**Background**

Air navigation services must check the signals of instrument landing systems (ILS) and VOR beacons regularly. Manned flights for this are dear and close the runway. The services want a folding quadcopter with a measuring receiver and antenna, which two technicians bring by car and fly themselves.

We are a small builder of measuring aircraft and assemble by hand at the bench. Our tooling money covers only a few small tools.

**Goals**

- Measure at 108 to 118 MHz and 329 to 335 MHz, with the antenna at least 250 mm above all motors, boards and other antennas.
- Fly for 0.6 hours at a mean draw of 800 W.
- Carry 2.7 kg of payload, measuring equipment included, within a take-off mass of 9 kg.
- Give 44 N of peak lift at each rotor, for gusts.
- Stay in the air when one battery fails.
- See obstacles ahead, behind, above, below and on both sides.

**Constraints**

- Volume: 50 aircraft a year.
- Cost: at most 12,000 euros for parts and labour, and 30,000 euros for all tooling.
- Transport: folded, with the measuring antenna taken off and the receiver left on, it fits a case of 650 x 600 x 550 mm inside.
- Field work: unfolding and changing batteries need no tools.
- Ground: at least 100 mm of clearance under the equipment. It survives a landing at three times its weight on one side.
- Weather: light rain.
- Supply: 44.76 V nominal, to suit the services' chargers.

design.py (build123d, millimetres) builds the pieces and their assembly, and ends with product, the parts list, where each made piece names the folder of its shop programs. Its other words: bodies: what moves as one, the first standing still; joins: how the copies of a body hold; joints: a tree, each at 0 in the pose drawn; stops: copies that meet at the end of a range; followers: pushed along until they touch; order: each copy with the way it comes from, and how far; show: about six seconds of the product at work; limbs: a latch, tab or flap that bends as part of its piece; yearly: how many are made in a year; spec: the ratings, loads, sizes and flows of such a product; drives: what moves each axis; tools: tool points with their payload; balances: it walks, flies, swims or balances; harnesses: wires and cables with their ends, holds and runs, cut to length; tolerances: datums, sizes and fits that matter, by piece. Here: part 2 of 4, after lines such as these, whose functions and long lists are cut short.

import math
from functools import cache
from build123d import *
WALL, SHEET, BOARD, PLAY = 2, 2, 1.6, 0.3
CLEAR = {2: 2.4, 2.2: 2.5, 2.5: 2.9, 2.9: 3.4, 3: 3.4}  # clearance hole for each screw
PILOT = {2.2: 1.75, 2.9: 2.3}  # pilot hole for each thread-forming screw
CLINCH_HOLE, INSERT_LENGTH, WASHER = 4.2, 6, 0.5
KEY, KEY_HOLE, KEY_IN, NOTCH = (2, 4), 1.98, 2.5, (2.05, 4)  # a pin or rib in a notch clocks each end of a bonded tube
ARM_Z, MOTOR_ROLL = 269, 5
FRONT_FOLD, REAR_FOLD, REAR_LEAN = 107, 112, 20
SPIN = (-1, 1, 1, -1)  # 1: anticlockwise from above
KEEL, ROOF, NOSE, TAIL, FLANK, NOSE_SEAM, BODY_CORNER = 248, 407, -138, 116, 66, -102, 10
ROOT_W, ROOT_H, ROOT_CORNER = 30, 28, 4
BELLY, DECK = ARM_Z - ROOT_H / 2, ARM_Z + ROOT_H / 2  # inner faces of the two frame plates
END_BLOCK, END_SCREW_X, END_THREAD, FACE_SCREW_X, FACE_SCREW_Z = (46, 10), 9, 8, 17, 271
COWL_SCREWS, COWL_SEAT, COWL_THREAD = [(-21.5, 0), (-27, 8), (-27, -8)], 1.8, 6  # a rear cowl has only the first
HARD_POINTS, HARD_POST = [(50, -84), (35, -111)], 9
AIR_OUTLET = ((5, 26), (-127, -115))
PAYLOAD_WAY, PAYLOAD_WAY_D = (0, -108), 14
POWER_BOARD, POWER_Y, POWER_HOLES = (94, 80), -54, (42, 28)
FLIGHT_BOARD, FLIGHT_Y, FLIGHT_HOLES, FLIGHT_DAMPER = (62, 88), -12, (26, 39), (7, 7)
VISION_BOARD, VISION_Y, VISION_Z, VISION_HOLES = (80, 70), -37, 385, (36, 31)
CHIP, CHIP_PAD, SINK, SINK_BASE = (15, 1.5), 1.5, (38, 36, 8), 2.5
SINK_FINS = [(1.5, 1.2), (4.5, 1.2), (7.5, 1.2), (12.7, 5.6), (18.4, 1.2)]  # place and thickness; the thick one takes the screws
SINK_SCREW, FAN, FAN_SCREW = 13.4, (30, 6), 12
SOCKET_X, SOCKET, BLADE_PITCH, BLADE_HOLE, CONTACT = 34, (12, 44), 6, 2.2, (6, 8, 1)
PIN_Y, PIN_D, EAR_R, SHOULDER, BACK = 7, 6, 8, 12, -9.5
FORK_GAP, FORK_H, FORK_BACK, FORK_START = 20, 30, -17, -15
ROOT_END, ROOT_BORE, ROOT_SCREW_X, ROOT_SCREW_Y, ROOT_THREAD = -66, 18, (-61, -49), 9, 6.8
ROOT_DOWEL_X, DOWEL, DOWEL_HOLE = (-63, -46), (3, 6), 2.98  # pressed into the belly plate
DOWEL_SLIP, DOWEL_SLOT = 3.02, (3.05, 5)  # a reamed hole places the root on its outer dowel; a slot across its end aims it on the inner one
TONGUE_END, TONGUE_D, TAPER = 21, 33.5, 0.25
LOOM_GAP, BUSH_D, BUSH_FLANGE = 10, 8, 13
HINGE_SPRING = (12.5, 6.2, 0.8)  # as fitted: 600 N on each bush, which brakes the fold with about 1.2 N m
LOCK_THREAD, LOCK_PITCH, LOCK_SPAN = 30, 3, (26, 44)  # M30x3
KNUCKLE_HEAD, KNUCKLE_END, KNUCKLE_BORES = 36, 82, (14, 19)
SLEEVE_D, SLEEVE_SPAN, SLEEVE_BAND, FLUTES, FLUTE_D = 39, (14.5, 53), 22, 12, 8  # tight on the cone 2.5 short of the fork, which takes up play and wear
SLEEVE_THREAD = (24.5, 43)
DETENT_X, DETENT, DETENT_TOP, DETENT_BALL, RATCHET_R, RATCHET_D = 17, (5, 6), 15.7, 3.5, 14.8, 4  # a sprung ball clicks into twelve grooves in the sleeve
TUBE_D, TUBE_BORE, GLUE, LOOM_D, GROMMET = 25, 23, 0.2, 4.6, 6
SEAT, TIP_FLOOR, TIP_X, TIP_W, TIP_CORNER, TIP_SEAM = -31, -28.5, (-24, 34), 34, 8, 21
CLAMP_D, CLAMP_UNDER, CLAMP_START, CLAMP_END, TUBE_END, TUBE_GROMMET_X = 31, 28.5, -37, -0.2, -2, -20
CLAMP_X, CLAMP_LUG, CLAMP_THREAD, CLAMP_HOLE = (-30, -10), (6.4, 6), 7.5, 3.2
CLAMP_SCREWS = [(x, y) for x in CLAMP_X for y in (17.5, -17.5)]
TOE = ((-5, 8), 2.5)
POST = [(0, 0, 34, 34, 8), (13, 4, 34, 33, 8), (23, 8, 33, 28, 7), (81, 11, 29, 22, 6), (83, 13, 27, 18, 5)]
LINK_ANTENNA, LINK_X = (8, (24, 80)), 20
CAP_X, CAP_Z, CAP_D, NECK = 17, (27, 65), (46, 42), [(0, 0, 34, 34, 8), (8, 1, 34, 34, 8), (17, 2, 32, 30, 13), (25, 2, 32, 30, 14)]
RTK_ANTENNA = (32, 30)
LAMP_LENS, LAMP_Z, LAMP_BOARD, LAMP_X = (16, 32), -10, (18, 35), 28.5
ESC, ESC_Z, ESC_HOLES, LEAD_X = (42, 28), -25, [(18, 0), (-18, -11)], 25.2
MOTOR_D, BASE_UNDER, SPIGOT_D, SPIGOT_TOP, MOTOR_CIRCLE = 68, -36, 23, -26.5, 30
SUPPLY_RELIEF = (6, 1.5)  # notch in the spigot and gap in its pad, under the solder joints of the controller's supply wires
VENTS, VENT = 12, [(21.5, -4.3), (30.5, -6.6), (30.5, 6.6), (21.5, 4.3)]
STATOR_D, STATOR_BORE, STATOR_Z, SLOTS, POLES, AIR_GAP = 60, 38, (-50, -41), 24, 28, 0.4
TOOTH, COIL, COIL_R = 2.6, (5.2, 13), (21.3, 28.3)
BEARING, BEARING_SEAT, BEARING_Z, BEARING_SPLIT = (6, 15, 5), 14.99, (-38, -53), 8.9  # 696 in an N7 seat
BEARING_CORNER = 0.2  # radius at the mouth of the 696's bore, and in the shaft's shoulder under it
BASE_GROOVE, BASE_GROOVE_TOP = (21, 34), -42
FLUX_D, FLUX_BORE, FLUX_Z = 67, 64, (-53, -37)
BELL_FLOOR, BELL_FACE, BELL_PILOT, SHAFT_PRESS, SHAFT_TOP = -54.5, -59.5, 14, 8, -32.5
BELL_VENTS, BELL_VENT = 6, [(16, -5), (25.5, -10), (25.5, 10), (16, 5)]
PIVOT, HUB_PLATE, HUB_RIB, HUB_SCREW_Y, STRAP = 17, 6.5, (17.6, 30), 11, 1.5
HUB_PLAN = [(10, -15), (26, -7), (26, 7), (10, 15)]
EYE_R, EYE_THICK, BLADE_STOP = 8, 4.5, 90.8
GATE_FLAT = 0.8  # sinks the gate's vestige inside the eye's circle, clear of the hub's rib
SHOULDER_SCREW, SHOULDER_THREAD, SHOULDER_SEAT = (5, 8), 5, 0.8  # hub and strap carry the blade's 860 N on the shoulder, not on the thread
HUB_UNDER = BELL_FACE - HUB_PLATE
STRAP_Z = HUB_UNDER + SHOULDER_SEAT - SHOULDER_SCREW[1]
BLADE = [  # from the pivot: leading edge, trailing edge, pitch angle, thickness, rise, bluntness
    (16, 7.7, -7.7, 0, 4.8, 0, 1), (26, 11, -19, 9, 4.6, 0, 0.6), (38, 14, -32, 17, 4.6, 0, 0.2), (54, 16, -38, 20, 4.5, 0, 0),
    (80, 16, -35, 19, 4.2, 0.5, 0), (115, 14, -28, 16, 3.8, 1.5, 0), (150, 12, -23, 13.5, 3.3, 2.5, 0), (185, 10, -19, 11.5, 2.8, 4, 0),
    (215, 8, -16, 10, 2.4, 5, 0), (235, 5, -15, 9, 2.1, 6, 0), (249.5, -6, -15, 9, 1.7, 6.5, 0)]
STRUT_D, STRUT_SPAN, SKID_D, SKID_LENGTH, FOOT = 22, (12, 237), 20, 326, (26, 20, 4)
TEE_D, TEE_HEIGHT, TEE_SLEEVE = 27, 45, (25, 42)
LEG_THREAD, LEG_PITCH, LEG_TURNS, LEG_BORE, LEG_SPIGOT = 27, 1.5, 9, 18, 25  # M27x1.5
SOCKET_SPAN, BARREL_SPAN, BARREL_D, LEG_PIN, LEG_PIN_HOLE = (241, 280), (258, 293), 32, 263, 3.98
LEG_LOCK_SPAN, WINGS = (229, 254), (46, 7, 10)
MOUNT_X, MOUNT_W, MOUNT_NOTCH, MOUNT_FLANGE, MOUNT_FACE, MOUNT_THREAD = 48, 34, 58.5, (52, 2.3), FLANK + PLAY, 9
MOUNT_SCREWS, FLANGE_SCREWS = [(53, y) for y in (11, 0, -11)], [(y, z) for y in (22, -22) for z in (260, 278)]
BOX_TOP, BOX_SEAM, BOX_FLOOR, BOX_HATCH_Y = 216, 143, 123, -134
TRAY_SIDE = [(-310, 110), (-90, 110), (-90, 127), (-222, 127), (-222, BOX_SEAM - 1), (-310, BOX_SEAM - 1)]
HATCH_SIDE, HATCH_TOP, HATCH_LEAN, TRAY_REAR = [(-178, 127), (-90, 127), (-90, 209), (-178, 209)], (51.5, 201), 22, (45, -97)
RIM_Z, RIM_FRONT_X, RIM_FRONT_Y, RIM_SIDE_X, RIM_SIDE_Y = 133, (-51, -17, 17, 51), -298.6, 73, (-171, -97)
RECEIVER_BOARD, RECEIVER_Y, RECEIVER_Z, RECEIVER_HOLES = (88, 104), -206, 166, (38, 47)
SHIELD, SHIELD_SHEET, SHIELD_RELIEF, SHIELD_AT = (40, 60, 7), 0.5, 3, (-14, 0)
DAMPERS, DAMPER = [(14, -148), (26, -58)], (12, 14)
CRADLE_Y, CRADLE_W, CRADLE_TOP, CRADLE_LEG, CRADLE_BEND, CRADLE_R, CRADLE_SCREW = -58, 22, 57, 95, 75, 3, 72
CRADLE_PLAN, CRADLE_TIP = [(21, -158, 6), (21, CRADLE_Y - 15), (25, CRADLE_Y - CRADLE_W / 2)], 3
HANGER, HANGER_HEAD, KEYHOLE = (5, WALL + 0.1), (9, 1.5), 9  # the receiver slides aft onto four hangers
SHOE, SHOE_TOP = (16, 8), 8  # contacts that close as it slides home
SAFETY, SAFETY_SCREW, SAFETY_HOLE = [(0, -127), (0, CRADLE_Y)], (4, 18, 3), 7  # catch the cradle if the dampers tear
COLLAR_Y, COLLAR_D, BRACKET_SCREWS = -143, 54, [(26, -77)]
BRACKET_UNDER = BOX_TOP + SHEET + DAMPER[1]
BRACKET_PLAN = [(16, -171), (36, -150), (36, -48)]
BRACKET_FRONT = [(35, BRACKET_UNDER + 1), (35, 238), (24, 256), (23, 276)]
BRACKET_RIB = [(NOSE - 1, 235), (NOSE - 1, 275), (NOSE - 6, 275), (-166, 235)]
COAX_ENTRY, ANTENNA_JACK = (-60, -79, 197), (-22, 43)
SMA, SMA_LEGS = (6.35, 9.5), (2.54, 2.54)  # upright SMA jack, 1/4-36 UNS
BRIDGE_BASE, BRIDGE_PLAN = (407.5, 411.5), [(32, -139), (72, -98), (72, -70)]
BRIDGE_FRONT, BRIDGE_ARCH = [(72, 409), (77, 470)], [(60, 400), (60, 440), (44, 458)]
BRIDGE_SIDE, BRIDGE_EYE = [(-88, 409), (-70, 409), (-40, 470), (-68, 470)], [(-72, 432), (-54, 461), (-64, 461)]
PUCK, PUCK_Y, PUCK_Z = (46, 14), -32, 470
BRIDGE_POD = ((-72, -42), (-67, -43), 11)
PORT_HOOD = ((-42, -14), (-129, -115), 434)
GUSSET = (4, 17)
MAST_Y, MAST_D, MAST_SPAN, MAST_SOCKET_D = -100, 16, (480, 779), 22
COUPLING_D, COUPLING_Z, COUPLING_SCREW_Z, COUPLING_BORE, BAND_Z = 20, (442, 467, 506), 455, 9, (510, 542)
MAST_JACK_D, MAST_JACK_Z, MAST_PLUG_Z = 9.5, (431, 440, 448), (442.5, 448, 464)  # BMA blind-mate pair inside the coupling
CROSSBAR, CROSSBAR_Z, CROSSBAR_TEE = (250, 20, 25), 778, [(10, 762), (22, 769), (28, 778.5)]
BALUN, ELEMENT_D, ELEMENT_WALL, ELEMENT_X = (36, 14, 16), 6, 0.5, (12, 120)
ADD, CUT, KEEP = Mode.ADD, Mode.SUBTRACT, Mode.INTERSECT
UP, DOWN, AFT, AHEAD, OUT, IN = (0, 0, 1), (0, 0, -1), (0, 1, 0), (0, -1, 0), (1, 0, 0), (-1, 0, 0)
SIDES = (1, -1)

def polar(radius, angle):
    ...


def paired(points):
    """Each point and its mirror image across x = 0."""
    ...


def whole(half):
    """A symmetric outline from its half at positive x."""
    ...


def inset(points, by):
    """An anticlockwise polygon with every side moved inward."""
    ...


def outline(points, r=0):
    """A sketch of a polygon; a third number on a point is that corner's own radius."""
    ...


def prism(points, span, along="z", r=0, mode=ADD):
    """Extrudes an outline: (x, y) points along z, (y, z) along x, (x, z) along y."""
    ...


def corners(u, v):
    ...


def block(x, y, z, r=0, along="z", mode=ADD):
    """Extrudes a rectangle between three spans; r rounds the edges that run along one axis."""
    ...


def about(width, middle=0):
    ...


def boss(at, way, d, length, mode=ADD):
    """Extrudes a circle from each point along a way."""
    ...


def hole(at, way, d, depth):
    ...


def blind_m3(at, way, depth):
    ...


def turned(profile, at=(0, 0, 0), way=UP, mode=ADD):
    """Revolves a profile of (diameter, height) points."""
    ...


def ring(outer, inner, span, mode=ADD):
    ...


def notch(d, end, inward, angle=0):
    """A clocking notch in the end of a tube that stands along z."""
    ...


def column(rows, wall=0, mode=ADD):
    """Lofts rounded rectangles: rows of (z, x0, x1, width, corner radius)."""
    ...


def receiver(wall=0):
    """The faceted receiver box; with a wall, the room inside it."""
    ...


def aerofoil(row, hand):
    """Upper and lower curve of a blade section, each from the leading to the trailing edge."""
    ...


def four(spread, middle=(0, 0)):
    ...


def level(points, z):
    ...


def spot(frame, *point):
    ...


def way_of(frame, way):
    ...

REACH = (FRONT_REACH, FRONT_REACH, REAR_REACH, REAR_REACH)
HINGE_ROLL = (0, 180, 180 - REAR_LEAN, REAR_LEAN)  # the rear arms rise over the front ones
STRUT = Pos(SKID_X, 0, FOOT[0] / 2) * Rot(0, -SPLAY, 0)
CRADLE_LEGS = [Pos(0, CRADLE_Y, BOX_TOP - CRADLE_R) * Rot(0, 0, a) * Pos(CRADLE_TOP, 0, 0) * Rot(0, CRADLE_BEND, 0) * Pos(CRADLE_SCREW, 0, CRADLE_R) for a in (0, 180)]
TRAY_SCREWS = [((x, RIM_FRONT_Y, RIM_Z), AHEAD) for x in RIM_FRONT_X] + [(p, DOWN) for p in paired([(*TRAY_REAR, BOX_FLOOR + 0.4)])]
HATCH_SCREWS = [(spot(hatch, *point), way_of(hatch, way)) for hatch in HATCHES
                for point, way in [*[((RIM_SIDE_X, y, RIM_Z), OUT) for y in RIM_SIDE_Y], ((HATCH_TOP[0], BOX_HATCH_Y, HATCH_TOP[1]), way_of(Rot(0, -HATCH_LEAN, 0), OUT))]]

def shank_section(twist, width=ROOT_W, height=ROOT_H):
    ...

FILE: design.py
def dowel_slot(twist):
    """Outline and span of the slot across the end of a root's shank."""
    return shank_section(twist, DOWEL_SLOT[0], ROOT_H + 2 * DOWEL[0]), (ROOT_END, ROOT_END + DOWEL_SLOT[1])


def root_holes(twist, points):
    """Mouth and direction of holes at these points, in both faces of a root's shank."""
    turn = Rot(twist, 0, 0)
    return [(spot(turn, x, y, side * ROOT_H / 2), way_of(turn, (0, 0, -side))) for side in SIDES for x, y in points]


SHANK_SCREWS, SHANK_DOWELS = [(x, y) for x in ROOT_SCREW_X for y in about(2 * ROOT_SCREW_Y)], [(ROOT_DOWEL_X[1], 0)]
FORK_SECTION = [(FORK_BACK, -FORK_H / 2, 7), (PIN_Y + EAR_R, -FORK_H / 2, 4), (PIN_Y + EAR_R, FORK_H / 2, 4), (FORK_BACK, FORK_H / 2, 7)]
FORK_SLOT = [(BACK, -FORK_GAP / 2, 4.2), (30, -FORK_GAP / 2), (30, FORK_GAP / 2), (BACK, FORK_GAP / 2, 4.2)]
TONGUE_CONE = [(TONGUE_D, SHOULDER), (TONGUE_D - TAPER * (TONGUE_END - SHOULDER), TONGUE_END)]
EAR_SPAN = about(FORK_GAP - 2 * WASHER - 2 * HINGE_SPRING[2])
FORK_RELIEF = [(EAR_R, BACK, 4.2), (34, BACK), (34, 28), (-1, 28), (-1, PIN_Y + EAR_R), (EAR_R, PIN_Y + EAR_R, EAR_R)]
KNUCKLE_EAR = [(SHOULDER, PIN_Y - EAR_R - 3), (SHOULDER, PIN_Y + EAR_R), (-EAR_R, PIN_Y + EAR_R, EAR_R), (-EAR_R, PIN_Y - EAR_R - 3, EAR_R + 2)]


def fork_floor(fold):
    """The end of the fork's slot, on which the folded knuckle stops."""
    return -round(EAR_R * math.tan(math.radians(fold / 2)), 2)


def make_root(fold, twist, cowl_screws):
    with BuildPart() as root:
        prism(shank_section(twist), (ROOT_END, FORK_START), "x", ROOT_CORNER)
        prism(FORK_SECTION, (FORK_START, SHOULDER), "x")
        turned([(0, SHOULDER), *TONGUE_CONE, (0, TONGUE_END)], way=OUT)
        prism(FORK_SLOT, (fork_floor(fold), TONGUE_END), "x", mode=CUT)
        prism(FORK_RELIEF, about(40), mode=CUT)
        hole((ROOT_END, 0, 0), OUT, ROOT_BORE, -ROOT_END)
        hole((0, PIN_Y, -FORK_H / 2), UP, PIN_D, FORK_H)
        for mouth, way in root_holes(twist, SHANK_SCREWS):
            blind_m3(mouth, way, ROOT_THREAD)
        for mouth, way in root_holes(twist, SHANK_DOWELS):
            hole(mouth, way, DOWEL_SLIP, DOWEL[1])
        prism(*dowel_slot(twist), "x", mode=CUT)
        for mouth, way in root_holes(twist, cowl_screws):
            hole(mouth, way, 2, COWL_THREAD)
            hole(mouth, way, 1.6, COWL_THREAD + 0.6)
    return root.part


def make_front_root():
    return make_root(FRONT_FOLD, 0, COWL_SCREWS)


def make_left_rear_root():
    return make_root(REAR_FOLD, REAR_LEAN, COWL_SCREWS[:1])


def make_right_rear_root():
    return make_root(REAR_FOLD, -REAR_LEAN, COWL_SCREWS[:1])


KNUCKLE_TURNED = [(KNUCKLE_HEAD, -EAR_R), (KNUCKLE_HEAD, SHOULDER), *TONGUE_CONE, (26, TONGUE_END), (26, LOCK_SPAN[0]), (LOCK_THREAD, LOCK_SPAN[0]),
                  (LOCK_THREAD, LOCK_SPAN[1] - 2), (26, LOCK_SPAN[1]), (TUBE_BORE - GLUE, LOCK_SPAN[1]), (TUBE_BORE - GLUE, KNUCKLE_END - 0.6), (TUBE_BORE - GLUE - 1.2, KNUCKLE_END)]
KNUCKLE_KEY_X = LOCK_SPAN[1] + KEY_IN


def make_knuckle():
    """Its cone completes the tongue's, so that the sleeve wedges both together all round."""
    with BuildPart() as knuckle:
        turned([(0, SHOULDER), *KNUCKLE_TURNED[2:], (0, KNUCKLE_END)], way=OUT)
        prism(KNUCKLE_EAR, EAR_SPAN)
        block((0, TONGUE_END + 1), (-20, BACK), about(40), mode=CUT)  # this flat lies on the root's tongue
        block((SHOULDER, TONGUE_END + 1), (PIN_Y + EAR_R, 20), about(40), mode=CUT)  # this one clears the root when folded
        hole((DETENT_X, 0, DETENT_TOP - DETENT[1]), UP, DETENT[0] + 0.1, 10)
        hole((KNUCKLE_KEY_X, 0, 0), AFT, KEY_HOLE, TUBE_D)
        block((-EAR_R, SHOULDER), about(40), about(LOOM_GAP), mode=CUT)
        hole((SHOULDER, 0, 0), OUT, KNUCKLE_BORES[0], KNUCKLE_END)
        hole((LOCK_SPAN[0], 0, 0), OUT, KNUCKLE_BORES[1], KNUCKLE_END)
        hole((0, PIN_Y, -FORK_GAP / 2), UP, BUSH_D, FORK_GAP)
    return knuckle.part


BUSH_TURNED = [(BUSH_FLANGE, 0), (BUSH_FLANGE, WASHER), (BUSH_D + 0.03, WASHER), (BUSH_D + 0.03, 3.8), (BUSH_D - 0.5, 4.2)]


def make_hinge_bush():
    with BuildPart() as bush:
        turned([(PIN_D, 0), *BUSH_TURNED, (PIN_D, BUSH_TURNED[-1][1])])
    return bush.part


PIN_SEAT, PIN_LENGTH = (FORK_H - FORK_GAP) / 2, (FORK_H - LOOM_GAP) / 2
PIN_TURNED = [(PIN_D + 0.03, 0), (PIN_D + 0.03, PIN_SEAT), (PIN_D - 0.03, PIN_SEAT), (PIN_D - 0.03, PIN_LENGTH - 0.3), (PIN_D - 0.63, PIN_LENGTH)]


def make_hinge_pin():
    """Tight in the fork and running in the bush; a screw in its thread draws it out when an arm is changed."""
    with BuildPart() as pin:
        turned([(3, 0), *PIN_TURNED, (3, PIN_LENGTH)])
    return pin.part


SLEEVE_OUTSIDE = [(SLEEVE_D + 1, SLEEVE_SPAN[0]), (SLEEVE_D + 1, SLEEVE_BAND - 2), (SLEEVE_D - 1, SLEEVE_BAND - 1), (SLEEVE_D - 1, SLEEVE_SPAN[1] - 7), (SLEEVE_D - 6, SLEEVE_SPAN[1])]
SLEEVE_INSIDE = [(TUBE_D + 0.6, SLEEVE_SPAN[1]), (TUBE_D + 0.6, 49), (LOCK_THREAD + 0.6, 49), (LOCK_THREAD + 0.6, SLEEVE_THREAD[1]), (LOCK_THREAD, SLEEVE_THREAD[1]),
                 (LOCK_THREAD, SLEEVE_THREAD[0]), *[(TONGUE_D - TAPER * (z - SHOULDER), z) for z in (SLEEVE_THREAD[0], SLEEVE_SPAN[0])]]
FLUTE_CIRCLE, RATCHET_END, BALL_Z = SLEEVE_D + FLUTE_D - 3.6, DETENT_X + 2.5, RATCHET_R + (RATCHET_D - DETENT_BALL) / 2


def make_lock_sleeve():
    with BuildPart() as sleeve:
        turned(SLEEVE_OUTSIDE + SLEEVE_INSIDE)
        with PolarLocations(FLUTE_CIRCLE / 2, FLUTES):
            hole((0, 0, SLEEVE_BAND), UP, FLUTE_D, 40)
        with PolarLocations(RATCHET_R, FLUTES):
            hole((0, 0, RATCHET_END), DOWN, RATCHET_D, 10)
    return sleeve.part


def make_detent_body():
    d, length = DETENT
    with BuildPart() as body:
        turned([(0, -length), (d - 0.6, -length), (d, 0.3 - length), (d, 0), (DETENT_BALL - 0.2, 0), (DETENT_BALL + 0.1, -0.4), (DETENT_BALL + 0.1, -3.5), (0, -3.5)])
    return body.part


def make_detent_ball():
    with BuildPart() as ball:
        Sphere(DETENT_BALL / 2)
    return ball.part


def make_tube(d, span, lower=(0,), upper=(0,)):
    """A tube with a 1 mm wall, notched at these angles in its two ends."""
    with BuildPart() as tube:
        ring(d, d - 2, span)
        for end, inward, angles in zip(span, SIDES, (lower, upper)):
            for angle in angles:
                notch(d, end, inward, angle)
    return tube.part


def make_arm_tube(*arms):
    """Drawn from the motor's axis inward. The inner end has a notch for the left and one for the right knuckle, which set the motor's roll."""
    return make_tube(TUBE_D, (LOCK_SPAN[1] - REACH[arms[0]], TUBE_END), [90 + HINGE_ROLL[k] - SPIN[k] * MOTOR_ROLL for k in arms])


def make_ring(outer, inner, length):
    with BuildPart() as piece:
        ring(outer, inner, (0, length))
    return piece.part


def make_grommet(d):
    """Sponge, slit so that it goes round a loom that has its plugs on."""
    with BuildPart() as grommet:
        ring(d, LOOM_D, (0, GROMMET))
        block((0, d), about(PLAY), (0, GROMMET), mode=CUT)
    return grommet.part


def make_root_grommet():
    return make_grommet(ROOT_BORE + 1.2)


def make_tube_grommet():
    return make_grommet(TUBE_BORE + 1.5)


# ---------------------------------------------------------------- arm tip
def lamp_window(mode=CUT):
    block((TIP_X[1] - WALL, TIP_X[1]), about(LAMP_LENS[0] + GLUE), about(LAMP_LENS[1] + GLUE, LAMP_Z), 3, "x", mode)


def tip_plan(wall=0):
    (x0, x1), y = TIP_X, TIP_W / 2 - wall
    return [(x0 + wall, -y, max(3 - wall, 1)), (x1 - wall, -y, TIP_CORNER - wall), (x1 - wall, y, TIP_CORNER - wall), (x0 + wall, y, max(3 - wall, 1))]


def tip_room():
    """All that is hollow in the tip housing; it lies open upward."""
    with BuildPart() as room:
        prism(tip_plan(WALL), (TIP_FLOOR, 0))
        fillet(room.edges().group_by(Axis.Z)[0], 0.8)
        boss((CLAMP_START + 3, 0, 0), OUT, CLAMP_UNDER + 0.6, -CLAMP_START)
        block((TOE[0][0] - GLUE, TOE[0][1] + GLUE), about(TIP_W), (-TOE[1], 0))
        lamp_window(ADD)
    return room.part


def tip_casting(stock=0):
    """The tip housing as cast, with stock on the motor's seat."""
    with BuildPart() as casting:
        prism(tip_plan(), (SEAT - stock, 0))
        prism(whole([(TIP_W / 2 - 0.5, -17, 15), (TIP_W / 2 - 0.5, 0)]), (CLAMP_START + 3, TIP_X[0] + 3), "x")
        prism([(CLAMP_START + 4, -10), (CLAMP_START + 4, -18), (TIP_X[0], -27), (TIP_X[0], -10)], about(4), "y")
        for x, y in CLAMP_SCREWS:
            turned([(0, 0), (CLAMP_LUG[0], 0), (CLAMP_LUG[0], -12, 2), (0, -12)], (x, y, 0))
        add(tip_room(), mode=CUT)
        for side in SIDES:
            block(about(0.8, TIP_SEAM), about(0.8, side * TIP_W / 2), (SEAT - stock, 0), mode=CUT)
        boss(level(ESC_HOLES, TIP_FLOOR), UP, 5, ESC_Z - TIP_FLOOR)
        prism(VENT, (SEAT - stock, TIP_FLOOR), r=VENT_CORNER, mode=CUT)  # way for the phase leads
    return casting.part


def make_tip_housing():
    """Carries the motor, and the heat of its controller out into the propeller's wash."""
    with BuildPart() as housing:
        add(tip_casting())
        hole((0, 0, SEAT), UP, SPIGOT_D + 0.1, 3)
        with PolarLocations(MOTOR_CIRCLE / 2, 4, 45):
            hole((0, 0, SEAT), UP, CLEAR[3], 3)
        blind_m3(level(CLAMP_SCREWS, 0), DOWN, CLAMP_THREAD)
        hole(level(ESC_HOLES, ESC_Z), DOWN, 2, ESC_Z - SEAT)
    return housing.part


def tube_seat():
    """The room in the tube socket: a glue seat with a lead-in, a shoulder, and the rib that clocks the tube."""
    bore = TUBE_D + PLAY
    with BuildPart() as seat:
        turned([(0, CLAMP_START), (bore + 1.2, CLAMP_START), (bore, CLAMP_START + 0.6), (bore, TUBE_END), (TUBE_BORE, TUBE_END), (TUBE_BORE, CLAMP_END), (0, CLAMP_END)], way=OUT)
        block((TUBE_END - NOTCH[1] + 0.5, TUBE_END), about(KEY[0]), (-bore, -TUBE_BORE / 2 - 0.1), mode=CUT)
    return seat.part


def socket_casting():
    with BuildPart() as casting:
        boss((CLAMP_START + 1, 0, 0), OUT, CLAMP_D, CLAMP_END - CLAMP_START - 1)
        block((CLAMP_START + 3, CLAMP_END), about(TIP_W - 1), (0, 3))
        for x in CLAMP_X:
            block(about(9, x), about(TIP_W), (-12, CLAMP_D / 2 + 0.5), 10, "x")
        block(about(100), about(100), (-20, 0), mode=CUT)
        turned([(0, CLAMP_START), (CLAMP_D + 0.6, CLAMP_START, 0.8), (CLAMP_D + 0.6, CLAMP_START + 2.7), (CLAMP_UNDER, CLAMP_START + 2.7), (CLAMP_UNDER, CLAMP_END), (0, CLAMP_END)], way=OUT)
        boss(level(CLAMP_SCREWS, 0), UP, *CLAMP_LUG)
        hole(level(CLAMP_SCREWS, CLAMP_LUG[1]), UP, CLAMP_LUG[0], 20)
        add(tube_seat(), mode=CUT)
    return casting.part


def make_tube_socket():
    """Bonded over the last 35 mm of the tube; four screws draw the tip housing up against it."""
    with BuildPart() as socket:
        add(socket_casting())
        hole(level(CLAMP_SCREWS, 0), UP, CLAMP_HOLE, CLAMP_LUG[1])
    return socket.part


def make_lamp_holder():
    """Holds the lamp board, and lines the vent so that the phase leads touch no metal."""
    with BuildPart() as holder:
        block((VENT[0][0] - 0.5, LAMP_X), about(22), (TIP_FLOOR, TIP_FLOOR + 1.2))
        prism(inset(VENT, PLAY), (BASE_UNDER - 0.5, TIP_FLOOR), r=VENT_CORNER)
        prism(inset(VENT, PLAY + 0.8), (BASE_UNDER - 0.5, 0), r=1.4, mode=CUT)
        for side in SIDES:
            block((LAMP_X - 1.5, LAMP_X + 2.5), (side * (LAMP_LENS[0] / 2 - 0.5), side * 11), (TIP_FLOOR, -6))
        block((LAMP_X - 0.1, LAMP_X + 1.1), about(LAMP_BOARD[0] + PLAY), (TIP_FLOOR, 0), mode=CUT)
    return holder.part


def tip_cover(rows):
    """A column, still solid and without its lips. The tube socket shuts its two toes in."""
    column(rows)
    turned([(0, 0), (CLAMP_D, 0), (CLAMP_D, 9), (CLAMP_D - 8, 15), (0, 15)], way=OUT)
    block((0, 10), about(TIP_W), (0, 3))
    block(about(100), about(100), (-20, 0), mode=CUT)
    turned([(0, 0), (TUBE_D, 0), (TUBE_D, 7), (TUBE_D - 7, 14), (0, 14)], way=OUT, mode=CUT)
    for side in SIDES:
        block(TOE[0], (side * (TIP_W / 2 - WALL), side * TIP_W / 2), (-TOE[1], 0))


def cover_lips():
    with BuildPart() as lips:
        prism(tip_plan(WALL + 0.15), (-4, 0))
        prism(tip_plan(1), (0, WALL))
        prism(tip_plan(WALL + 1.4), (-4, WALL), mode=CUT)
        block((TIP_X[0], TOE[0][1] + 1), about(100), about(20), mode=CUT)
        block(about(100), about(LAMP_BOARD[0] + 3), about(20), mode=CUT)
    return lips.part


def make_antenna_post():
    with BuildPart() as post:
        tip_cover(POST)
        with BuildPart(mode=CUT):
            column(POST[:-1], WALL)
            block(about(100), about(100), (LINK_ANTENNA[1][1] - 10, 100), mode=CUT)
        hole((LINK_X, 0, LINK_ANTENNA[1][1]), DOWN, LINK_ANTENNA[0] + GLUE, 12)
        add(cover_lips())
        lamp_window()
    return post.part


def make_rtk_pedestal():
    spigot = CAP_D[0] - 2 * WALL - 0.7
    with BuildPart() as pedestal:
        tip_cover(NECK)
        turned([(0, -5), (26, -5), (CAP_D[0], -1.5), (CAP_D[0], 0), (spigot, 0), (spigot, 4), (spigot - 1, 5), (RTK_ANTENNA[0] + PLAY, 5), (RTK_ANTENNA[0] + PLAY, 2), (0, 2)], (CAP_X, 0, CAP_Z[0]))
        column(NECK, WALL, CUT)
        hole((CAP_X, 0, CAP_Z[0] - 5), UP, 14, 8)
        add(cover_lips())
        lamp_window()
    return pedestal.part


def make_rtk_cap():
    height, bore = CAP_Z[1] - CAP_Z[0], CAP_D[0] - 2 * WALL - 0.5
    with BuildPart() as cap:
        turned([(bore, 0), (CAP_D[0], 0), (CAP_D[1], height, 4), (0, height), (0, height - WALL), (CAP_D[1] - 2 * WALL, height - WALL, 2), (bore, 5)])
    return cap.part


def make_lamp_lens():
    return make_slab(*LAMP_LENS, WALL, 3)


def make_slab(length, width, thick, corner=0, holes=(), d=0):
    with BuildPart() as slab:
        block(about(length), about(width), (0, thick), corner)
        if holes:
            hole(level(holes, 0), UP, d, thick)
    return slab.part


def make_rod(d, length, edge=0.4):
    with BuildPart() as rod:
        boss((0, 0, 0), UP, d, length)
        chamfer(rod.edges().filter_by(GeomType.CIRCLE), edge)
    return rod.part


# ---------------------------------------------------------------- motor
BASE_BELOW = [(MOTOR_D, BASE_UNDER), (STATOR_BORE + 2, BASE_UNDER), (STATOR_BORE + 2, STATOR_Z[1]), (STATOR_BORE - 0.05, STATOR_Z[1]), (STATOR_BORE - 0.05, STATOR_Z[0] + 0.5),
              (STATOR_BORE - 1.05, STATOR_Z[0]), (BASE_GROOVE[0], STATOR_Z[0]), (BASE_GROOVE[0], BEARING_Z[1])]
BASE_ABOVE = [(SPIGOT_D - 1, SPIGOT_TOP), (SPIGOT_D, SPIGOT_TOP - 0.5), (SPIGOT_D, SEAT), (MOTOR_D - 1.6, SEAT), (MOTOR_D, SEAT - 0.8)]
LOWER_SEAT = [(BEARING[1] + 0.8, BEARING_Z[1]), (BEARING_SEAT, BEARING_Z[1] + 0.4), (BEARING_SEAT, BEARING_Z[1] + BEARING[2]), (BEARING[1] - 2, BEARING_Z[1] + BEARING[2])]
UPPER_SEAT = [(BEARING[1] - 2, BEARING_Z[0]), (BEARING_SEAT, BEARING_Z[0]), (BEARING_SEAT, SPIGOT_TOP - 0.4), (BEARING[1] + 0.8, SPIGOT_TOP)]
VENT_CORNER = 2.2


def make_motor_base():
    with BuildPart() as base:
        turned(BASE_ABOVE + BASE_BELOW + LOWER_SEAT + UPPER_SEAT)
        ring(BASE_GROOVE[1], BASE_GROOVE[0], (STATOR_Z[0], BASE_GROOVE_TOP), CUT)
        block((0, SPIGOT_D), about(SUPPLY_RELIEF[0]), (SPIGOT_TOP - SUPPLY_RELIEF[1], SPIGOT_TOP), mode=CUT)
        with BuildSketch(Plane.XY.offset(BASE_UNDER)), PolarLocations(0, VENTS):
            add(outline(VENT, VENT_CORNER))
        extrude(amount=SEAT - BASE_UNDER, mode=CUT)
        with PolarLocations(MOTOR_CIRCLE / 2, 4, 45):
            hole((0, 0, SEAT), DOWN, 3, SEAT - BASE_GROOVE_TOP)
    return base.part


def make_controller_pad():
    span = (0, ESC_Z - SPIGOT_TOP)
    with BuildPart() as pad:
        ring(SPIGOT_D - 1, BEARING[1], span)
        block((0, SPIGOT_D), about(SUPPLY_RELIEF[0]), span, mode=CUT)
    return pad.part


def make_stator():
    tip = STATOR_D / 2
    with BuildPart() as stator:
        with BuildSketch(Plane.XY.offset(STATOR_Z[0])):
            Circle(tip)
            Circle(tip - 1.4, mode=CUT)
            with PolarLocations(tip, SLOTS, 180 / SLOTS):
                Rectangle(4, 1.8, mode=CUT)
            with PolarLocations(tip - 5.5, SLOTS):
                Rectangle(9, TOOTH)
            Circle(STATOR_BORE / 2 + 2)
            Circle(STATOR_BORE / 2, mode=CUT)
        extrude(amount=STATOR_Z[1] - STATOR_Z[0])
    return stator.part


def make_winding():
    middle = sum(STATOR_Z) / 2
    with BuildPart() as winding:
        with Locations((0, 0, middle)), PolarLocations(sum(COIL_R) / 2, SLOTS):
            Box(COIL_R[1] - COIL_R[0], *COIL)
            Box(COIL_R[1] - COIL_R[0], TOOTH, STATOR_Z[1] - STATOR_Z[0], mode=CUT)
        ring(2 * COIL_R[0] + 3, 2 * COIL_R[0] + 1, about(1.4, middle + COIL[1] / 2))  # links between the coils
    return winding.part


def make_magnet_ring():
    with BuildPart() as magnets:
        ring(FLUX_BORE - 0.06, STATOR_D + 2 * AIR_GAP, (STATOR_Z[0] - 0.5, STATOR_Z[1] + 0.5))
        with Locations((0, 0, sum(STATOR_Z) / 2)), PolarLocations(STATOR_D / 2, POLES):
            Box(3.2, 1.2, 12, mode=CUT)
    return magnets.part


def make_flux_ring():
    return make_ring(FLUX_D, FLUX_BORE, FLUX_Z[1] - FLUX_Z[0])


BELL_LIP = STATOR_Z[0] - 0.5
BELL_BELOW = [(BELL_PILOT - 0.85, HUB_UNDER), (BELL_PILOT - 0.05, HUB_UNDER + 0.4), (BELL_PILOT - 0.05, BELL_FACE), (FLUX_D - 9, BELL_FACE), (FLUX_D, BELL_FLOOR)]
BELL_ABOVE = [(FLUX_D, FLUX_Z[0]), (FLUX_BORE - 0.04, FLUX_Z[0]), (FLUX_BORE - 0.04, BELL_LIP - 0.3), (FLUX_BORE - 0.64, BELL_LIP)]
BELL_INSIDE = [(STATOR_D + 1, BELL_LIP), (STATOR_D + 1, BELL_FLOOR), (SHAFT_PRESS + 1, BELL_FLOOR), (SHAFT_PRESS, BELL_FLOOR - 0.5), (SHAFT_PRESS, HUB_UNDER)]


def make_bell():
    with BuildPart() as bell:
        turned(BELL_BELOW + BELL_ABOVE + BELL_INSIDE)
        with BuildSketch(Plane.XY.offset(BELL_FACE)), PolarLocations(0, BELL_VENTS):
            add(outline(BELL_VENT, VENT_CORNER))
        extrude(amount=BELL_FLOOR - BELL_FACE, mode=CUT)
        hole([(0, y, BELL_FACE) for y in about(2 * HUB_SCREW_Y)], UP, 3, BELL_FLOOR - BELL_FACE)
    return bell.part


JOURNALS = [(BEARING[0] + 0.005, BEARING_Z[1], BEARING_Z[1] + BEARING[2]), (BEARING[0] - 0.01, BEARING_Z[1] + BEARING[2], SHAFT_TOP - 0.3)]  # k5 below; g6 above, where the ring slides under its spring
SHAFT_ABOVE = [(12, BELL_FLOOR + 1), (8.4, BELL_FLOOR + 1), (8.4, BEARING_Z[1]), *[(d, z) for d, *span in JOURNALS for z in span], (BEARING[0] - 0.6, SHAFT_TOP)]
SHAFT_BELOW = [(SHAFT_PRESS - 0.6, HUB_UNDER), (SHAFT_PRESS + 0.03, HUB_UNDER + 0.8), (SHAFT_PRESS + 0.03, BELL_FLOOR), (12, BELL_FLOOR)]
SHAFT_THREAD = 7


def make_motor_shaft():
    with BuildPart() as shaft:
        turned([(0, HUB_UNDER), *SHAFT_BELOW, *SHAFT_ABOVE, (0, SHAFT_TOP)])
        fillet(shaft.edges().filter_by(GeomType.CIRCLE).sort_by_distance((0, 0, BEARING_Z[1]))[0], BEARING_CORNER)
        hole((0, 0, SHAFT_TOP), DOWN, 3, SHAFT_THREAD)
        hole((0, 0, SHAFT_TOP), DOWN, 2.5, SHAFT_THREAD + 1.5)
    return shaft.part


def make_bearing_inner_ring():
    with BuildPart() as inner:
        turned([(BEARING[0], 0, BEARING_CORNER), (BEARING_SPLIT, 0), (BEARING_SPLIT, BEARING[2]), (BEARING[0], BEARING[2], BEARING_CORNER)])
    return inner.part


# ---------------------------------------------------------------- propeller
HUB_SCREWS, HUB_PIVOTS, HUB_CORNER = [(0, y) for y in about(2 * HUB_SCREW_Y)], paired([(PIVOT, 0)]), 5

def make_hub():
    with BuildPart() as hub:
        prism(whole(HUB_PLAN), (HUB_UNDER, BELL_FACE), r=HUB_CORNER)
        block(about(HUB_RIB[0]), about(HUB_RIB[1]), (STRAP_Z + STRAP, HUB_UNDER), 1)  # the folded blades stop on this rib
        hole((0, 0, BELL_FACE), DOWN, BELL_PILOT, BELL_FACE - STRAP_Z)
        hole(level(HUB_SCREWS, BELL_FACE), DOWN, CLEAR[3], BELL_FACE - STRAP_Z)
        hole(level(HUB_PIVOTS, BELL_FACE), DOWN, 4, HUB_PLATE)
        hole(level(HUB_PIVOTS, HUB_UNDER), UP, SHOULDER_SCREW[0], SHOULDER_SEAT)
    return hub.part


def make_hub_strap():
    with BuildPart() as strap:
        prism(whole(HUB_PLAN), (0, STRAP), r=HUB_CORNER)
        hole(level(HUB_SCREWS, 0), UP, CLEAR[3], STRAP)
        hole(level(HUB_PIVOTS, 0), UP, SHOULDER_SCREW[0], STRAP)
    return strap.part


def blade_eye():
    """The flat root of a blade, which turns on the shoulder screw."""
    with BuildPart() as eye:
        with BuildSketch():
            Circle(EYE_R)
            Rectangle(BLADE[0][0], 2 * EYE_R, align=(Align.MIN, Align.CENTER))
            Circle(SHOULDER_SCREW[0] / 2 + 0.1, mode=CUT)
            with Locations((-EYE_R, 0)):
                Rectangle(2 * GATE_FLAT, 2 * EYE_R, mode=CUT)
        extrude(amount=EYE_THICK / 2, both=True)
    return eye.part


def make_blade(hand):
    """21 x 10 inch folding blade; hand 1 turns anticlockwise seen from above."""
    with BuildPart() as blade:
        loft([Face(Wire(aerofoil(row, hand))) for row in BLADE])
        add(blade_eye())
    return blade.part


def make_ccw_blade():
    return make_blade(1)


def make_cw_blade():
    return make_blade(-1)


# ---------------------------------------------------------------- legs
MOUNT_BORE = (spot(STRUT, 0, 0, BARREL_SPAN[0]), way_of(STRUT, UP), LEG_SPIGOT + PLAY, SOCKET_SPAN[1] - BARREL_SPAN[0] + 0.5)


def mount_casting():
    with BuildPart() as casting:
        turned([(0, BARREL_SPAN[0]), (BARREL_D, BARREL_SPAN[0], 1), (BARREL_D, BARREL_SPAN[1], 7), (0, BARREL_SPAN[1])], STRUT.position, way_of(STRUT, UP))
        block((0, 200), about(100), (DECK, DECK + 20), mode=CUT)
        block((MOUNT_X, MOUNT_FACE), about(MOUNT_W), (BELLY, DECK))
        block((MOUNT_FACE, MOUNT_FACE + MOUNT_FLANGE[1]), about(MOUNT_FLANGE[0]), (BELLY, DECK), 4, "x")
        for side in SIDES:  # leads the hull in
            prism([(MOUNT_FACE, BELLY), (MOUNT_FACE + 1, BELLY), (MOUNT_FACE, BELLY + 2.5)], (side * MOUNT_W / 2, side * MOUNT_FLANGE[0]), "y", mode=CUT)
        hole(*MOUNT_BORE)
    return casting.part


def make_leg_mount():
    with BuildPart() as mount:
        add(mount_casting())
        for z, way in ((BELLY, UP), (DECK, DOWN)):
            blind_m3(level(MOUNT_SCREWS, z), way, MOUNT_THREAD)
        hole([(MOUNT_FACE, y, z) for y, z in FLANGE_SCREWS], OUT, CLEAR[2.2], MOUNT_FLANGE[1])
    return mount.part


LEG_THREAD_END = BARREL_SPAN[0] - 5
SOCKET_BELOW = [(LEG_THREAD - 2, SOCKET_SPAN[0]), (LEG_THREAD, SOCKET_SPAN[0] + 1), (LEG_THREAD, LEG_THREAD_END), (LEG_THREAD - 2.4, LEG_THREAD_END),
                (LEG_THREAD - 2.4, BARREL_SPAN[0] - 2), (BARREL_D - 2, BARREL_SPAN[0] - 2)]
SOCKET_ABOVE = [(BARREL_D - 2, BARREL_SPAN[0]), (LEG_SPIGOT, BARREL_SPAN[0]), (LEG_SPIGOT, SOCKET_SPAN[1] - 0.6), (LEG_SPIGOT - 1.2, SOCKET_SPAN[1])]


def make_leg_socket():
    with BuildPart() as socket:
        turned([(LEG_BORE, SOCKET_SPAN[0]), *SOCKET_BELOW, *SOCKET_ABOVE, (LEG_BORE, SOCKET_SPAN[1])])
        hole((0, -BARREL_D / 2, LEG_PIN), AFT, LEG_PIN_HOLE, BARREL_D)
    return socket.part


PLUG_SPAN, PLUG_BORE, PLUG_SLOT = (STRUT_SPAN[1] - 30, LEG_PIN + 11), 13, (4.1, 14)  # a twisted leg stands 13 proud, where its nut finds no thread
PLUG_KEY_Z = STRUT_SPAN[1] - KEY_IN
PLUG_BELOW = [(STRUT_D - 3.4, PLUG_SPAN[0]), (STRUT_D - 2 - GLUE, PLUG_SPAN[0] + 0.6), (STRUT_D - 2 - GLUE, STRUT_SPAN[1]), (LEG_SPIGOT, STRUT_SPAN[1])]
PLUG_ABOVE = [(LEG_SPIGOT, SOCKET_SPAN[0]), (LEG_BORE - 0.1, SOCKET_SPAN[0]), (LEG_BORE - 0.1, PLUG_SPAN[1] - 1), (LEG_BORE - 2.1, PLUG_SPAN[1])]


def make_leg_plug():
    with BuildPart() as plug:
        turned([(PLUG_BORE, PLUG_SPAN[0]), *PLUG_BELOW, *PLUG_ABOVE, (PLUG_BORE, PLUG_SPAN[1])])
        block(about(PLUG_SLOT[0]), about(30), (PLUG_SPAN[1] - PLUG_SLOT[1], PLUG_SPAN[1]), mode=CUT)  # straddles the socket's cross pin
        hole((0, 0, PLUG_KEY_Z), OUT, KEY_HOLE, STRUT_D)
    return plug.part


LEG_LOCK_INSIDE = [(LEG_THREAD, LEG_LOCK_SPAN[1]), (LEG_THREAD, SOCKET_SPAN[0]), (LEG_THREAD + 0.5, SOCKET_SPAN[0]), (LEG_THREAD + 0.5, STRUT_SPAN[1]),
                   (STRUT_D + 0.4, STRUT_SPAN[1]), (STRUT_D + 0.4, LEG_LOCK_SPAN[0])]


def wing_outline():
    with BuildSketch() as wings:
        Circle(BARREL_D / 2)
        RectangleRounded(WINGS[1], WINGS[0], 2)
        fillet([v for v in wings.vertices() if abs(math.hypot(v.X, v.Y) - BARREL_D / 2) < 0.01 and abs(v.Y) > 1], 4.5)
    return wings.sketch


def make_leg_lock():
    with BuildPart() as lock:
        extrude(Pos(0, 0, LEG_LOCK_SPAN[0]) * wing_outline(), WINGS[2])
        boss((0, 0, LEG_LOCK_SPAN[0]), UP, BARREL_D, LEG_LOCK_SPAN[1] - LEG_LOCK_SPAN[0])
        turned([(0, LEG_LOCK_SPAN[1]), *LEG_LOCK_INSIDE, (0, LEG_LOCK_SPAN[0])], mode=CUT)
    return lock.part


def make_tee():
    with BuildPart() as tee:
        turned([(0, 0), (TEE_D - 4, 0), (TEE_D, 12), (TEE_D, TEE_HEIGHT, 1.5), (0, TEE_HEIGHT)])
        turned([(0, -TEE_SLEEVE[1] / 2), (TEE_SLEEVE[0], -TEE_SLEEVE[1] / 2, 1.5), (TEE_SLEEVE[0], TEE_SLEEVE[1] / 2, 1.5), (0, TEE_SLEEVE[1] / 2)], way=AFT)
        hole((0, 0, STRUT_SPAN[0]), UP, STRUT_D + GLUE, TEE_HEIGHT)
        block((STRUT_D / 2 - 1.5, STRUT_D / 2 + 1), about(KEY[0]), (STRUT_SPAN[0], STRUT_SPAN[0] + NOTCH[1] - 0.5))  # clocks the strut
        hole((0, -TEE_SLEEVE[1] / 2, 0), AFT, SKID_D + GLUE, TEE_SLEEVE[1])
    return tee.part


def make_foot():
    d, length, end = FOOT
    with BuildPart() as foot:
        turned([(0, end), (d - 1, end, 3), (d, end - length + 5), (d, end - length, 0.8), (SKID_D - 0.8, end - length), (SKID_D - 0.8, 0), (0, 0)])
    return foot.part


# ---------------------------------------------------------------- receiver
def receiver_wall(side_view, span):
    """The part of the receiver's wall that lies inside an outline seen from the side."""
    with BuildPart() as wall:
        add(receiver())
        add(receiver(WALL), mode=CUT)
        prism(side_view, span, "x", mode=KEEP)
    return wall.part


def screw_seats(screws):
    for point, way in screws:
        hole(point, way, 5, 3)
        hole(point, -Vector(way), CLEAR[2.2], 4)


def shoe_window(span):
    block(about(SHOE[0] + GLUE, PAYLOAD_WAY[0]), about(SHOE[1] + GLUE, PAYLOAD_WAY[1]), span, 1, mode=CUT)


def make_receiver_tray():
    with BuildPart() as tray:
        add(receiver_wall(inset(TRAY_SIDE, PLAY), about(200)))
        screw_seats(TRAY_SCREWS)
        with Locations((0, RECEIVER_Y, BOX_FLOOR)), GridLocations(10, 1, 7, 1):
            Box(2.5, 50, 3 * WALL, mode=CUT)  # vents
    return tray.part


def make_receiver_hatch():
    with BuildPart() as hatch:
        add(receiver_wall(inset(HATCH_SIDE, PLAY), (0, 100)))
        screw_seats(HATCH_SCREWS[:3])
    return hatch.part


def make_receiver_hood():
    posts = level(four(RECEIVER_HOLES, (0, RECEIVER_Y)), RECEIVER_Z + BOARD)
    with BuildPart() as hood:
        add(receiver())
        boss(COAX_ENTRY, DOWN, 15, 40)
        with BuildPart(mode=CUT):
            add(receiver(WALL))
            boss((*COAX_ENTRY[:2], COAX_ENTRY[2] - WALL), DOWN, 11, 40)
            hole(posts, UP, 7, 60)
            for x in RIM_FRONT_X:
                block(about(9, x), (-310, RIM_FRONT_Y + 8), (RIM_Z - 4, BOX_SEAM + 12), mode=CUT)
            for side in SIDES:
                for y in ((RIM_SIDE_Y[0] - 15, RIM_SIDE_Y[0] + 4), (RIM_SIDE_Y[1] - 4, RIM_SIDE_Y[1] + 15)):
                    block((side * (RIM_SIDE_X - 8), side * 90), y, about(9, RIM_Z), mode=CUT)
                block((side * (HATCH_TOP[0] - 9), side * 90), about(10, BOX_HATCH_Y), (HATCH_TOP[1] - 7, BOX_TOP), mode=CUT)
                block(about(9, side * TRAY_REAR[0]), (TRAY_REAR[1] - 4, TRAY_REAR[1] + 22), (BOX_FLOOR, BOX_FLOOR + 9), mode=CUT)
        for opening in (TRAY_SIDE, HATCH_SIDE):
            add(receiver_wall(opening, about(200)), mode=CUT)
        for leg in CRADLE_LEGS:
            boss(leg.position, way_of(leg, DOWN), 10, 11)
            hole(leg.position, way_of(leg, DOWN), 4, INSERT_LENGTH + 1.5)
        for point, way in TRAY_SCREWS + HATCH_SCREWS:
            hole(point, -Vector(way), PILOT[2.2], 9)
        hole(posts, UP, PILOT[2.9], 9)
        for x, y in paired(DAMPERS):  # keyholes
            block(about(HANGER[0] + PLAY, x), about(HANGER[0] + PLAY + KEYHOLE, y + KEYHOLE / 2), (BOX_TOP - WALL, BOX_TOP), HANGER[0] / 2, mode=CUT)
            hole((x, y + KEYHOLE, BOX_TOP), DOWN, HANGER_HEAD[0] + 2 * PLAY, 2 * WALL)
        hole(level(paired(DAMPERS[1:]), BOX_FLOOR), UP, 9, 20)  # drains
        shoe_window((BOX_TOP - WALL, BOX_TOP))
        block(about(SHOE[0] - WALL), (PAYLOAD_WAY[1], PAYLOAD_WAY[1] + KEYHOLE + WALL), (BOX_TOP - 0.4, BOX_TOP), mode=CUT)  # run-in for the sprung pins
        hole(COAX_ENTRY, DOWN, SMA[0] + GLUE, WALL)
    return hood.part


def make_cradle():
    outer = CRADLE_R + SHEET
    with BuildPart() as cradle:
        with BuildSketch(Plane.XZ.offset(-CRADLE_Y)):
            with Locations((CRADLE_TOP, -CRADLE_R)):
                Circle(outer)
                Circle(CRADLE_R, mode=CUT)
                Polygon((0, 0), polar(3 * outer, 90 - CRADLE_BEND), (0, 3 * outer), align=None, mode=KEEP)
            with Locations(Pos(CRADLE_TOP, -CRADLE_R) * Rot(0, 0, -CRADLE_BEND) * Pos(0, CRADLE_R)):
                Rectangle(CRADLE_LEG, SHEET, align=Align.MIN)
            Rectangle(CRADLE_TOP, SHEET, align=Align.MIN)
            mirror(about=Plane.YZ)
        extrude(amount=CRADLE_W / 2, both=True)
        fillet(cradle.edges().filter_by(lambda edge: abs(edge.length - SHEET) < 0.01).group_by(Axis.Z)[0], CRADLE_TIP)
        prism(whole(CRADLE_PLAN), (0, SHEET))
        hole(level(paired(DAMPERS), 0), UP, CLEAR[3], SHEET)
        hole(level(SAFETY, 0), UP, CLINCH_HOLE, SHEET)
        shoe_window((0, SHEET))
        for leg in CRADLE_LEGS:
            hole(leg.position - Vector(0, 0, BOX_TOP), way_of(leg, UP), CLEAR[3], SHEET)
    return cradle.part


HANGER_TURNED = [(HANGER_HEAD[0], 0), (HANGER_HEAD[0], HANGER_HEAD[1] - 0.5), (HANGER_HEAD[0] - 1, HANGER_HEAD[1]), (HANGER[0], HANGER_HEAD[1]), (HANGER[0], HANGER_HEAD[1] + HANGER[1])]
HANGER_Z = BOX_TOP - HANGER_TURNED[-1][1]


def make_hanger():
    with BuildPart() as hanger:
        turned([(CLAMP_HOLE, 0), *HANGER_TURNED, (CLAMP_HOLE, HANGER_TURNED[-1][1])])
    return hanger.part


def make_payload_bracket():
    """The collar guards the front dampers, and stops the cradle's upward travel."""
    top = BRACKET_UNDER + 4
    with BuildPart() as bracket:
        prism(whole(BRACKET_PLAN), (BRACKET_UNDER, top), r=8)
        prism(whole(BRACKET_FRONT), (NOSE - 4, NOSE), "y")
        for x in (-9, 0, 9):
            prism(BRACKET_RIB, about(3, x), "x")
        for side in SIDES:
            prism([BRACKET_RIB[0], (NOSE - 1, 256), (NOSE - 5, 256), (-157, BRACKET_RIB[0][1])], about(3, side * 22), "x")
            block(about(3, side * 34), (NOSE, BRACKET_PLAN[-1][1] - 8), (top, KEEL - 1))
        turned([(COLLAR_D - 5, 0), (COLLAR_D, 0), (COLLAR_D, -4), (COLLAR_D + 2, -5), (COLLAR_D + 2, 1 - DAMPER[1]), (COLLAR_D - 5, 1 - DAMPER[1])], (0, COLLAR_Y, BRACKET_UNDER + 0.5))
        boss(level(paired(BRACKET_SCREWS), top), UP, 10, KEEL - top)
        hole(level(paired(BRACKET_SCREWS + DAMPERS), BRACKET_UNDER), UP, CLEAR[3], KEEL - BRACKET_UNDER)
        hole(paired([(FACE_SCREW_X, NOSE, FACE_SCREW_Z)]), AHEAD, CLEAR[3], 4)
        hole((*PAYLOAD_WAY, BRACKET_UNDER), UP, PAYLOAD_WAY_D, 4)
        hole(level(SAFETY, BRACKET_UNDER), UP, SAFETY_HOLE, 4)
    return bracket.part


def make_shield():
    length, width, height = SHIELD
    t = SHIELD_SHEET
    with BuildPart() as shield:
        for along, across, span in (("y", length, width), ("x", width, length)):
            prism(whole([(across / 2 - t, height - t, t), (across / 2 - t, 0), (across / 2, 0), (across / 2, height, 2 * t)]), about(span - SHIELD_RELIEF), along)
    return shield.part


# ---------------------------------------------------------------- bridge and mast
def make_bridge():
    with BuildPart() as bridge:
        prism(whole(BRIDGE_FRONT), (-120, 0), "y")
        prism(whole(BRIDGE_ARCH), (-120, 0), "y", 6, CUT)
        prism(BRIDGE_SIDE, about(200), "x", mode=KEEP)
        for side in SIDES:
            prism(BRIDGE_EYE, (side * 67, side * 90), "x", 1.5, CUT)
            block((side * 28, side * 70), (-63, -47), (PUCK_Z - 5, PUCK_Z), 3, mode=CUT)
        block(about(PUCK[0] + 2), about(PUCK[0] + 2, PUCK_Y), (PUCK_Z - 4, PUCK_Z), 7)
        hole(paired([(15, PUCK_Y, PUCK_Z)]), DOWN, CLEAR[3], 4)
        # raised shoulder on the right
        (x0, x1), (y0, y1), rise = BRIDGE_POD
        prism([(x0, PUCK_Z - 1), (x1, PUCK_Z - 1), (x1 - 2, PUCK_Z + rise, 3), (x0 + 4, PUCK_Z + rise, 3)], (y0, y1), "y")
        block((x0 + 6, x1 - 4), (y0 + 4, y1 - 4), (PUCK_Z - 1, PUCK_Z + rise - WALL), 2, mode=CUT)
        prism(whole(BRIDGE_PLAN), BRIDGE_BASE, r=4)
        block(about(76), (-84, -60), BRIDGE_BASE, 6, mode=CUT)  # leaves the grille open
        # louvred hood over the right air outlet
        block(*PORT_HOOD[:2], (BRIDGE_BASE[0], PORT_HOOD[2]), 3)
        block((PORT_HOOD[0][0] + WALL, PORT_HOOD[0][1] - WALL), (PORT_HOOD[1][0] + WALL, PORT_HOOD[1][1] - WALL), (BRIDGE_BASE[0], PORT_HOOD[2] - WALL), 1, mode=CUT)
        with Locations(*[(sum(PORT_HOOD[0]) / 2, PORT_HOOD[1][0], PORT_HOOD[2] - 6 * k) for k in (1, 2, 3)]):
            Box(18, 3 * WALL, 2.5, mode=CUT)
        block(*AIR_OUTLET, BRIDGE_BASE, 2, mode=CUT)  # left air outlet
        # gussets from the mast socket to the four screws
        for x, y in paired(HARD_POINTS):
            gusset = outline([(0, -1), (math.hypot(x, y - MAST_Y) - 4, -1), (math.hypot(x, y - MAST_Y) - 4, 2), (0, GUSSET[1])])
            extrude(Plane((0, MAST_Y, BRIDGE_BASE[1]), x_dir=(x, y - MAST_Y, 0), z_dir=(y - MAST_Y, -x, 0)) * gusset, GUSSET[0] / 2, both=True)
        # mast socket with the way out for the measuring cable
        turned([(0, BRIDGE_BASE[1]), (MAST_SOCKET_D + 6, BRIDGE_BASE[1]), (MAST_SOCKET_D, COUPLING_Z[0] - 6), (MAST_SOCKET_D, COUPLING_Z[1]), (0, COUPLING_Z[1])], (0, MAST_Y, 0))
        hole((0, MAST_Y, BRIDGE_BASE[1]), UP, MAST_D + GLUE, 60)
        turned(corners((MAST_JACK_D + GLUE, MAST_D + 1), (COUPLING_Z[0] - 6, MAST_JACK_Z[1])), (0, MAST_Y, 0))
        block((-20, 0), about(MAST_JACK_D + 1, MAST_Y), (BRIDGE_BASE[1] + 1, COUPLING_Z[0] - 7), 3, "x", CUT)
        boss((0, MAST_Y - MAST_SOCKET_D / 2 - GLUE, COUPLING_SCREW_Z), AFT, 7, WALL)  # keeps the screw's tip off the coaxial plug
        hole((0, MAST_Y, COUPLING_SCREW_Z), AHEAD, CLEAR[3], 20)
        hole(level(paired(HARD_POINTS), BRIDGE_BASE[0]), UP, CLEAR[3], 4)
    return bridge.part


COUPLING_TURNED = [(MAST_D - 1.2, COUPLING_Z[0]), (MAST_D, COUPLING_Z[0] + 0.6), (MAST_D, COUPLING_Z[1]), (COUPLING_D, COUPLING_Z[1]), (COUPLING_D, COUPLING_Z[2] - 3), (COUPLING_D - 2, COUPLING_Z[2])]


def make_mast_coupling():
    with BuildPart() as coupling:
        turned([(COUPLING_BORE, COUPLING_Z[0]), *COUPLING_TURNED, (MAST_D + GLUE, COUPLING_Z[2]), (MAST_D + GLUE, MAST_SPAN[0]), (COUPLING_BORE, MAST_SPAN[0])])
        hole((0, 0, COUPLING_SCREW_Z), AHEAD, 3, MAST_D)
        hole((0, 0, MAST_SPAN[0] + KEY_IN), AFT, KEY_HOLE, MAST_D)
    return coupling.part


ELEMENT_Z = CROSSBAR_Z + WALL + BALUN[2] / 2


def make_crossbar():
    length, depth, height = CROSSBAR
    with BuildPart() as bar:
        block(about(length), about(depth), (CROSSBAR_Z, CROSSBAR_Z + height - WALL), 2)
        prism(whole(CROSSBAR_TEE), about(depth), "y")
        block(about(length - 2 * WALL), about(depth - 2 * WALL), (CROSSBAR_Z + WALL, CROSSBAR_Z + height), 1, mode=CUT)
        for x in (-110, -60, 60, 110):
            block(about(4, x), about(depth - WALL), (CROSSBAR_Z + 1, ELEMENT_Z))  # saddles for the elements
        hole((-ELEMENT_X[1], 0, ELEMENT_Z), OUT, ELEMENT_D + GLUE, 2 * ELEMENT_X[1])
        hole((0, 0, MAST_SPAN[1]), DOWN, MAST_D + GLUE, 20)
        block((MAST_D / 2 - 1.5, MAST_D / 2 + 1), about(KEY[0]), (MAST_SPAN[1] - NOTCH[1] + 0.5, MAST_SPAN[1]))  # clocks the mast
        hole((0, 0, MAST_SPAN[1]), UP, COUPLING_BORE + 1, WALL)
    return bar.part


def make_crossbar_lid():
    length, depth, _ = CROSSBAR
    with BuildPart() as lid:
        block(about(length), about(depth), (0, WALL), 2)
        chamfer(lid.edges().group_by(Axis.Z)[-1], 0.8)
        block(about(length - 2 * WALL - PLAY), about(depth - 2 * WALL - PLAY), (-WALL, 0), 1)
        block(about(length - 4 * WALL), about(depth - 4 * WALL), (-WALL, 0), mode=CUT)
    return lid.part


def make_dipole_element():
    return make_ring(ELEMENT_D, ELEMENT_D - 2 * ELEMENT_WALL, ELEMENT_X[1] - ELEMENT_X[0])


# ---------------------------------------------------------------- boards and cooling
def make_power_board():
    with BuildPart() as board:
        add(make_slab(*POWER_BOARD, BOARD, 3, four(POWER_HOLES), 2.7))
        hole(paired([(SOCKET_X, k * BLADE_PITCH, 0) for k in range(-2, 3)]), UP, BLADE_HOLE, BOARD)
    return board.part


def make_flight_board():
    return make_slab(*FLIGHT_BOARD, BOARD, 3, four(FLIGHT_HOLES), 3.2)


def make_vision_board():
    return make_slab(*VISION_BOARD, BOARD, 3, four(VISION_HOLES) + SINK_SCREWS, 2.7)


def make_speed_controller():
    return make_slab(*ESC, BOARD, 2, ESC_HOLES, 2.4)


def make_lamp_board():
    return make_slab(*LAMP_BOARD, 1, 1)


def make_receiver_board():
    with BuildPart() as board:
        add(make_slab(*RECEIVER_BOARD, BOARD, 3, four(RECEIVER_HOLES), 3.2))
        hole((*ANTENNA_JACK, 0), UP, 1.5, BOARD)
        hole(level(four(SMA_LEGS, ANTENNA_JACK), 0), UP, 1.7, BOARD)
    return board.part


def sink_section():
    half = [p for x, t in SINK_FINS for p in ((x - t / 2, SINK_BASE), (x - t / 2, SINK[2]), (x + t / 2, SINK[2]), (x + t / 2, SINK_BASE))]
    return whole([*half[:-1], (SINK[0] / 2, 0)])


SINK_SCREWS, FAN_SCREWS = paired([(SINK_SCREW, 0)]), four((FAN_SCREW, FAN_SCREW))[::3]


def make_heat_sink():
    with BuildPart() as sink:
        prism(sink_section(), about(SINK[1]), "y")
        hole(level(SINK_SCREWS + FAN_SCREWS, 0), UP, 2, SINK[2])
    return sink.part
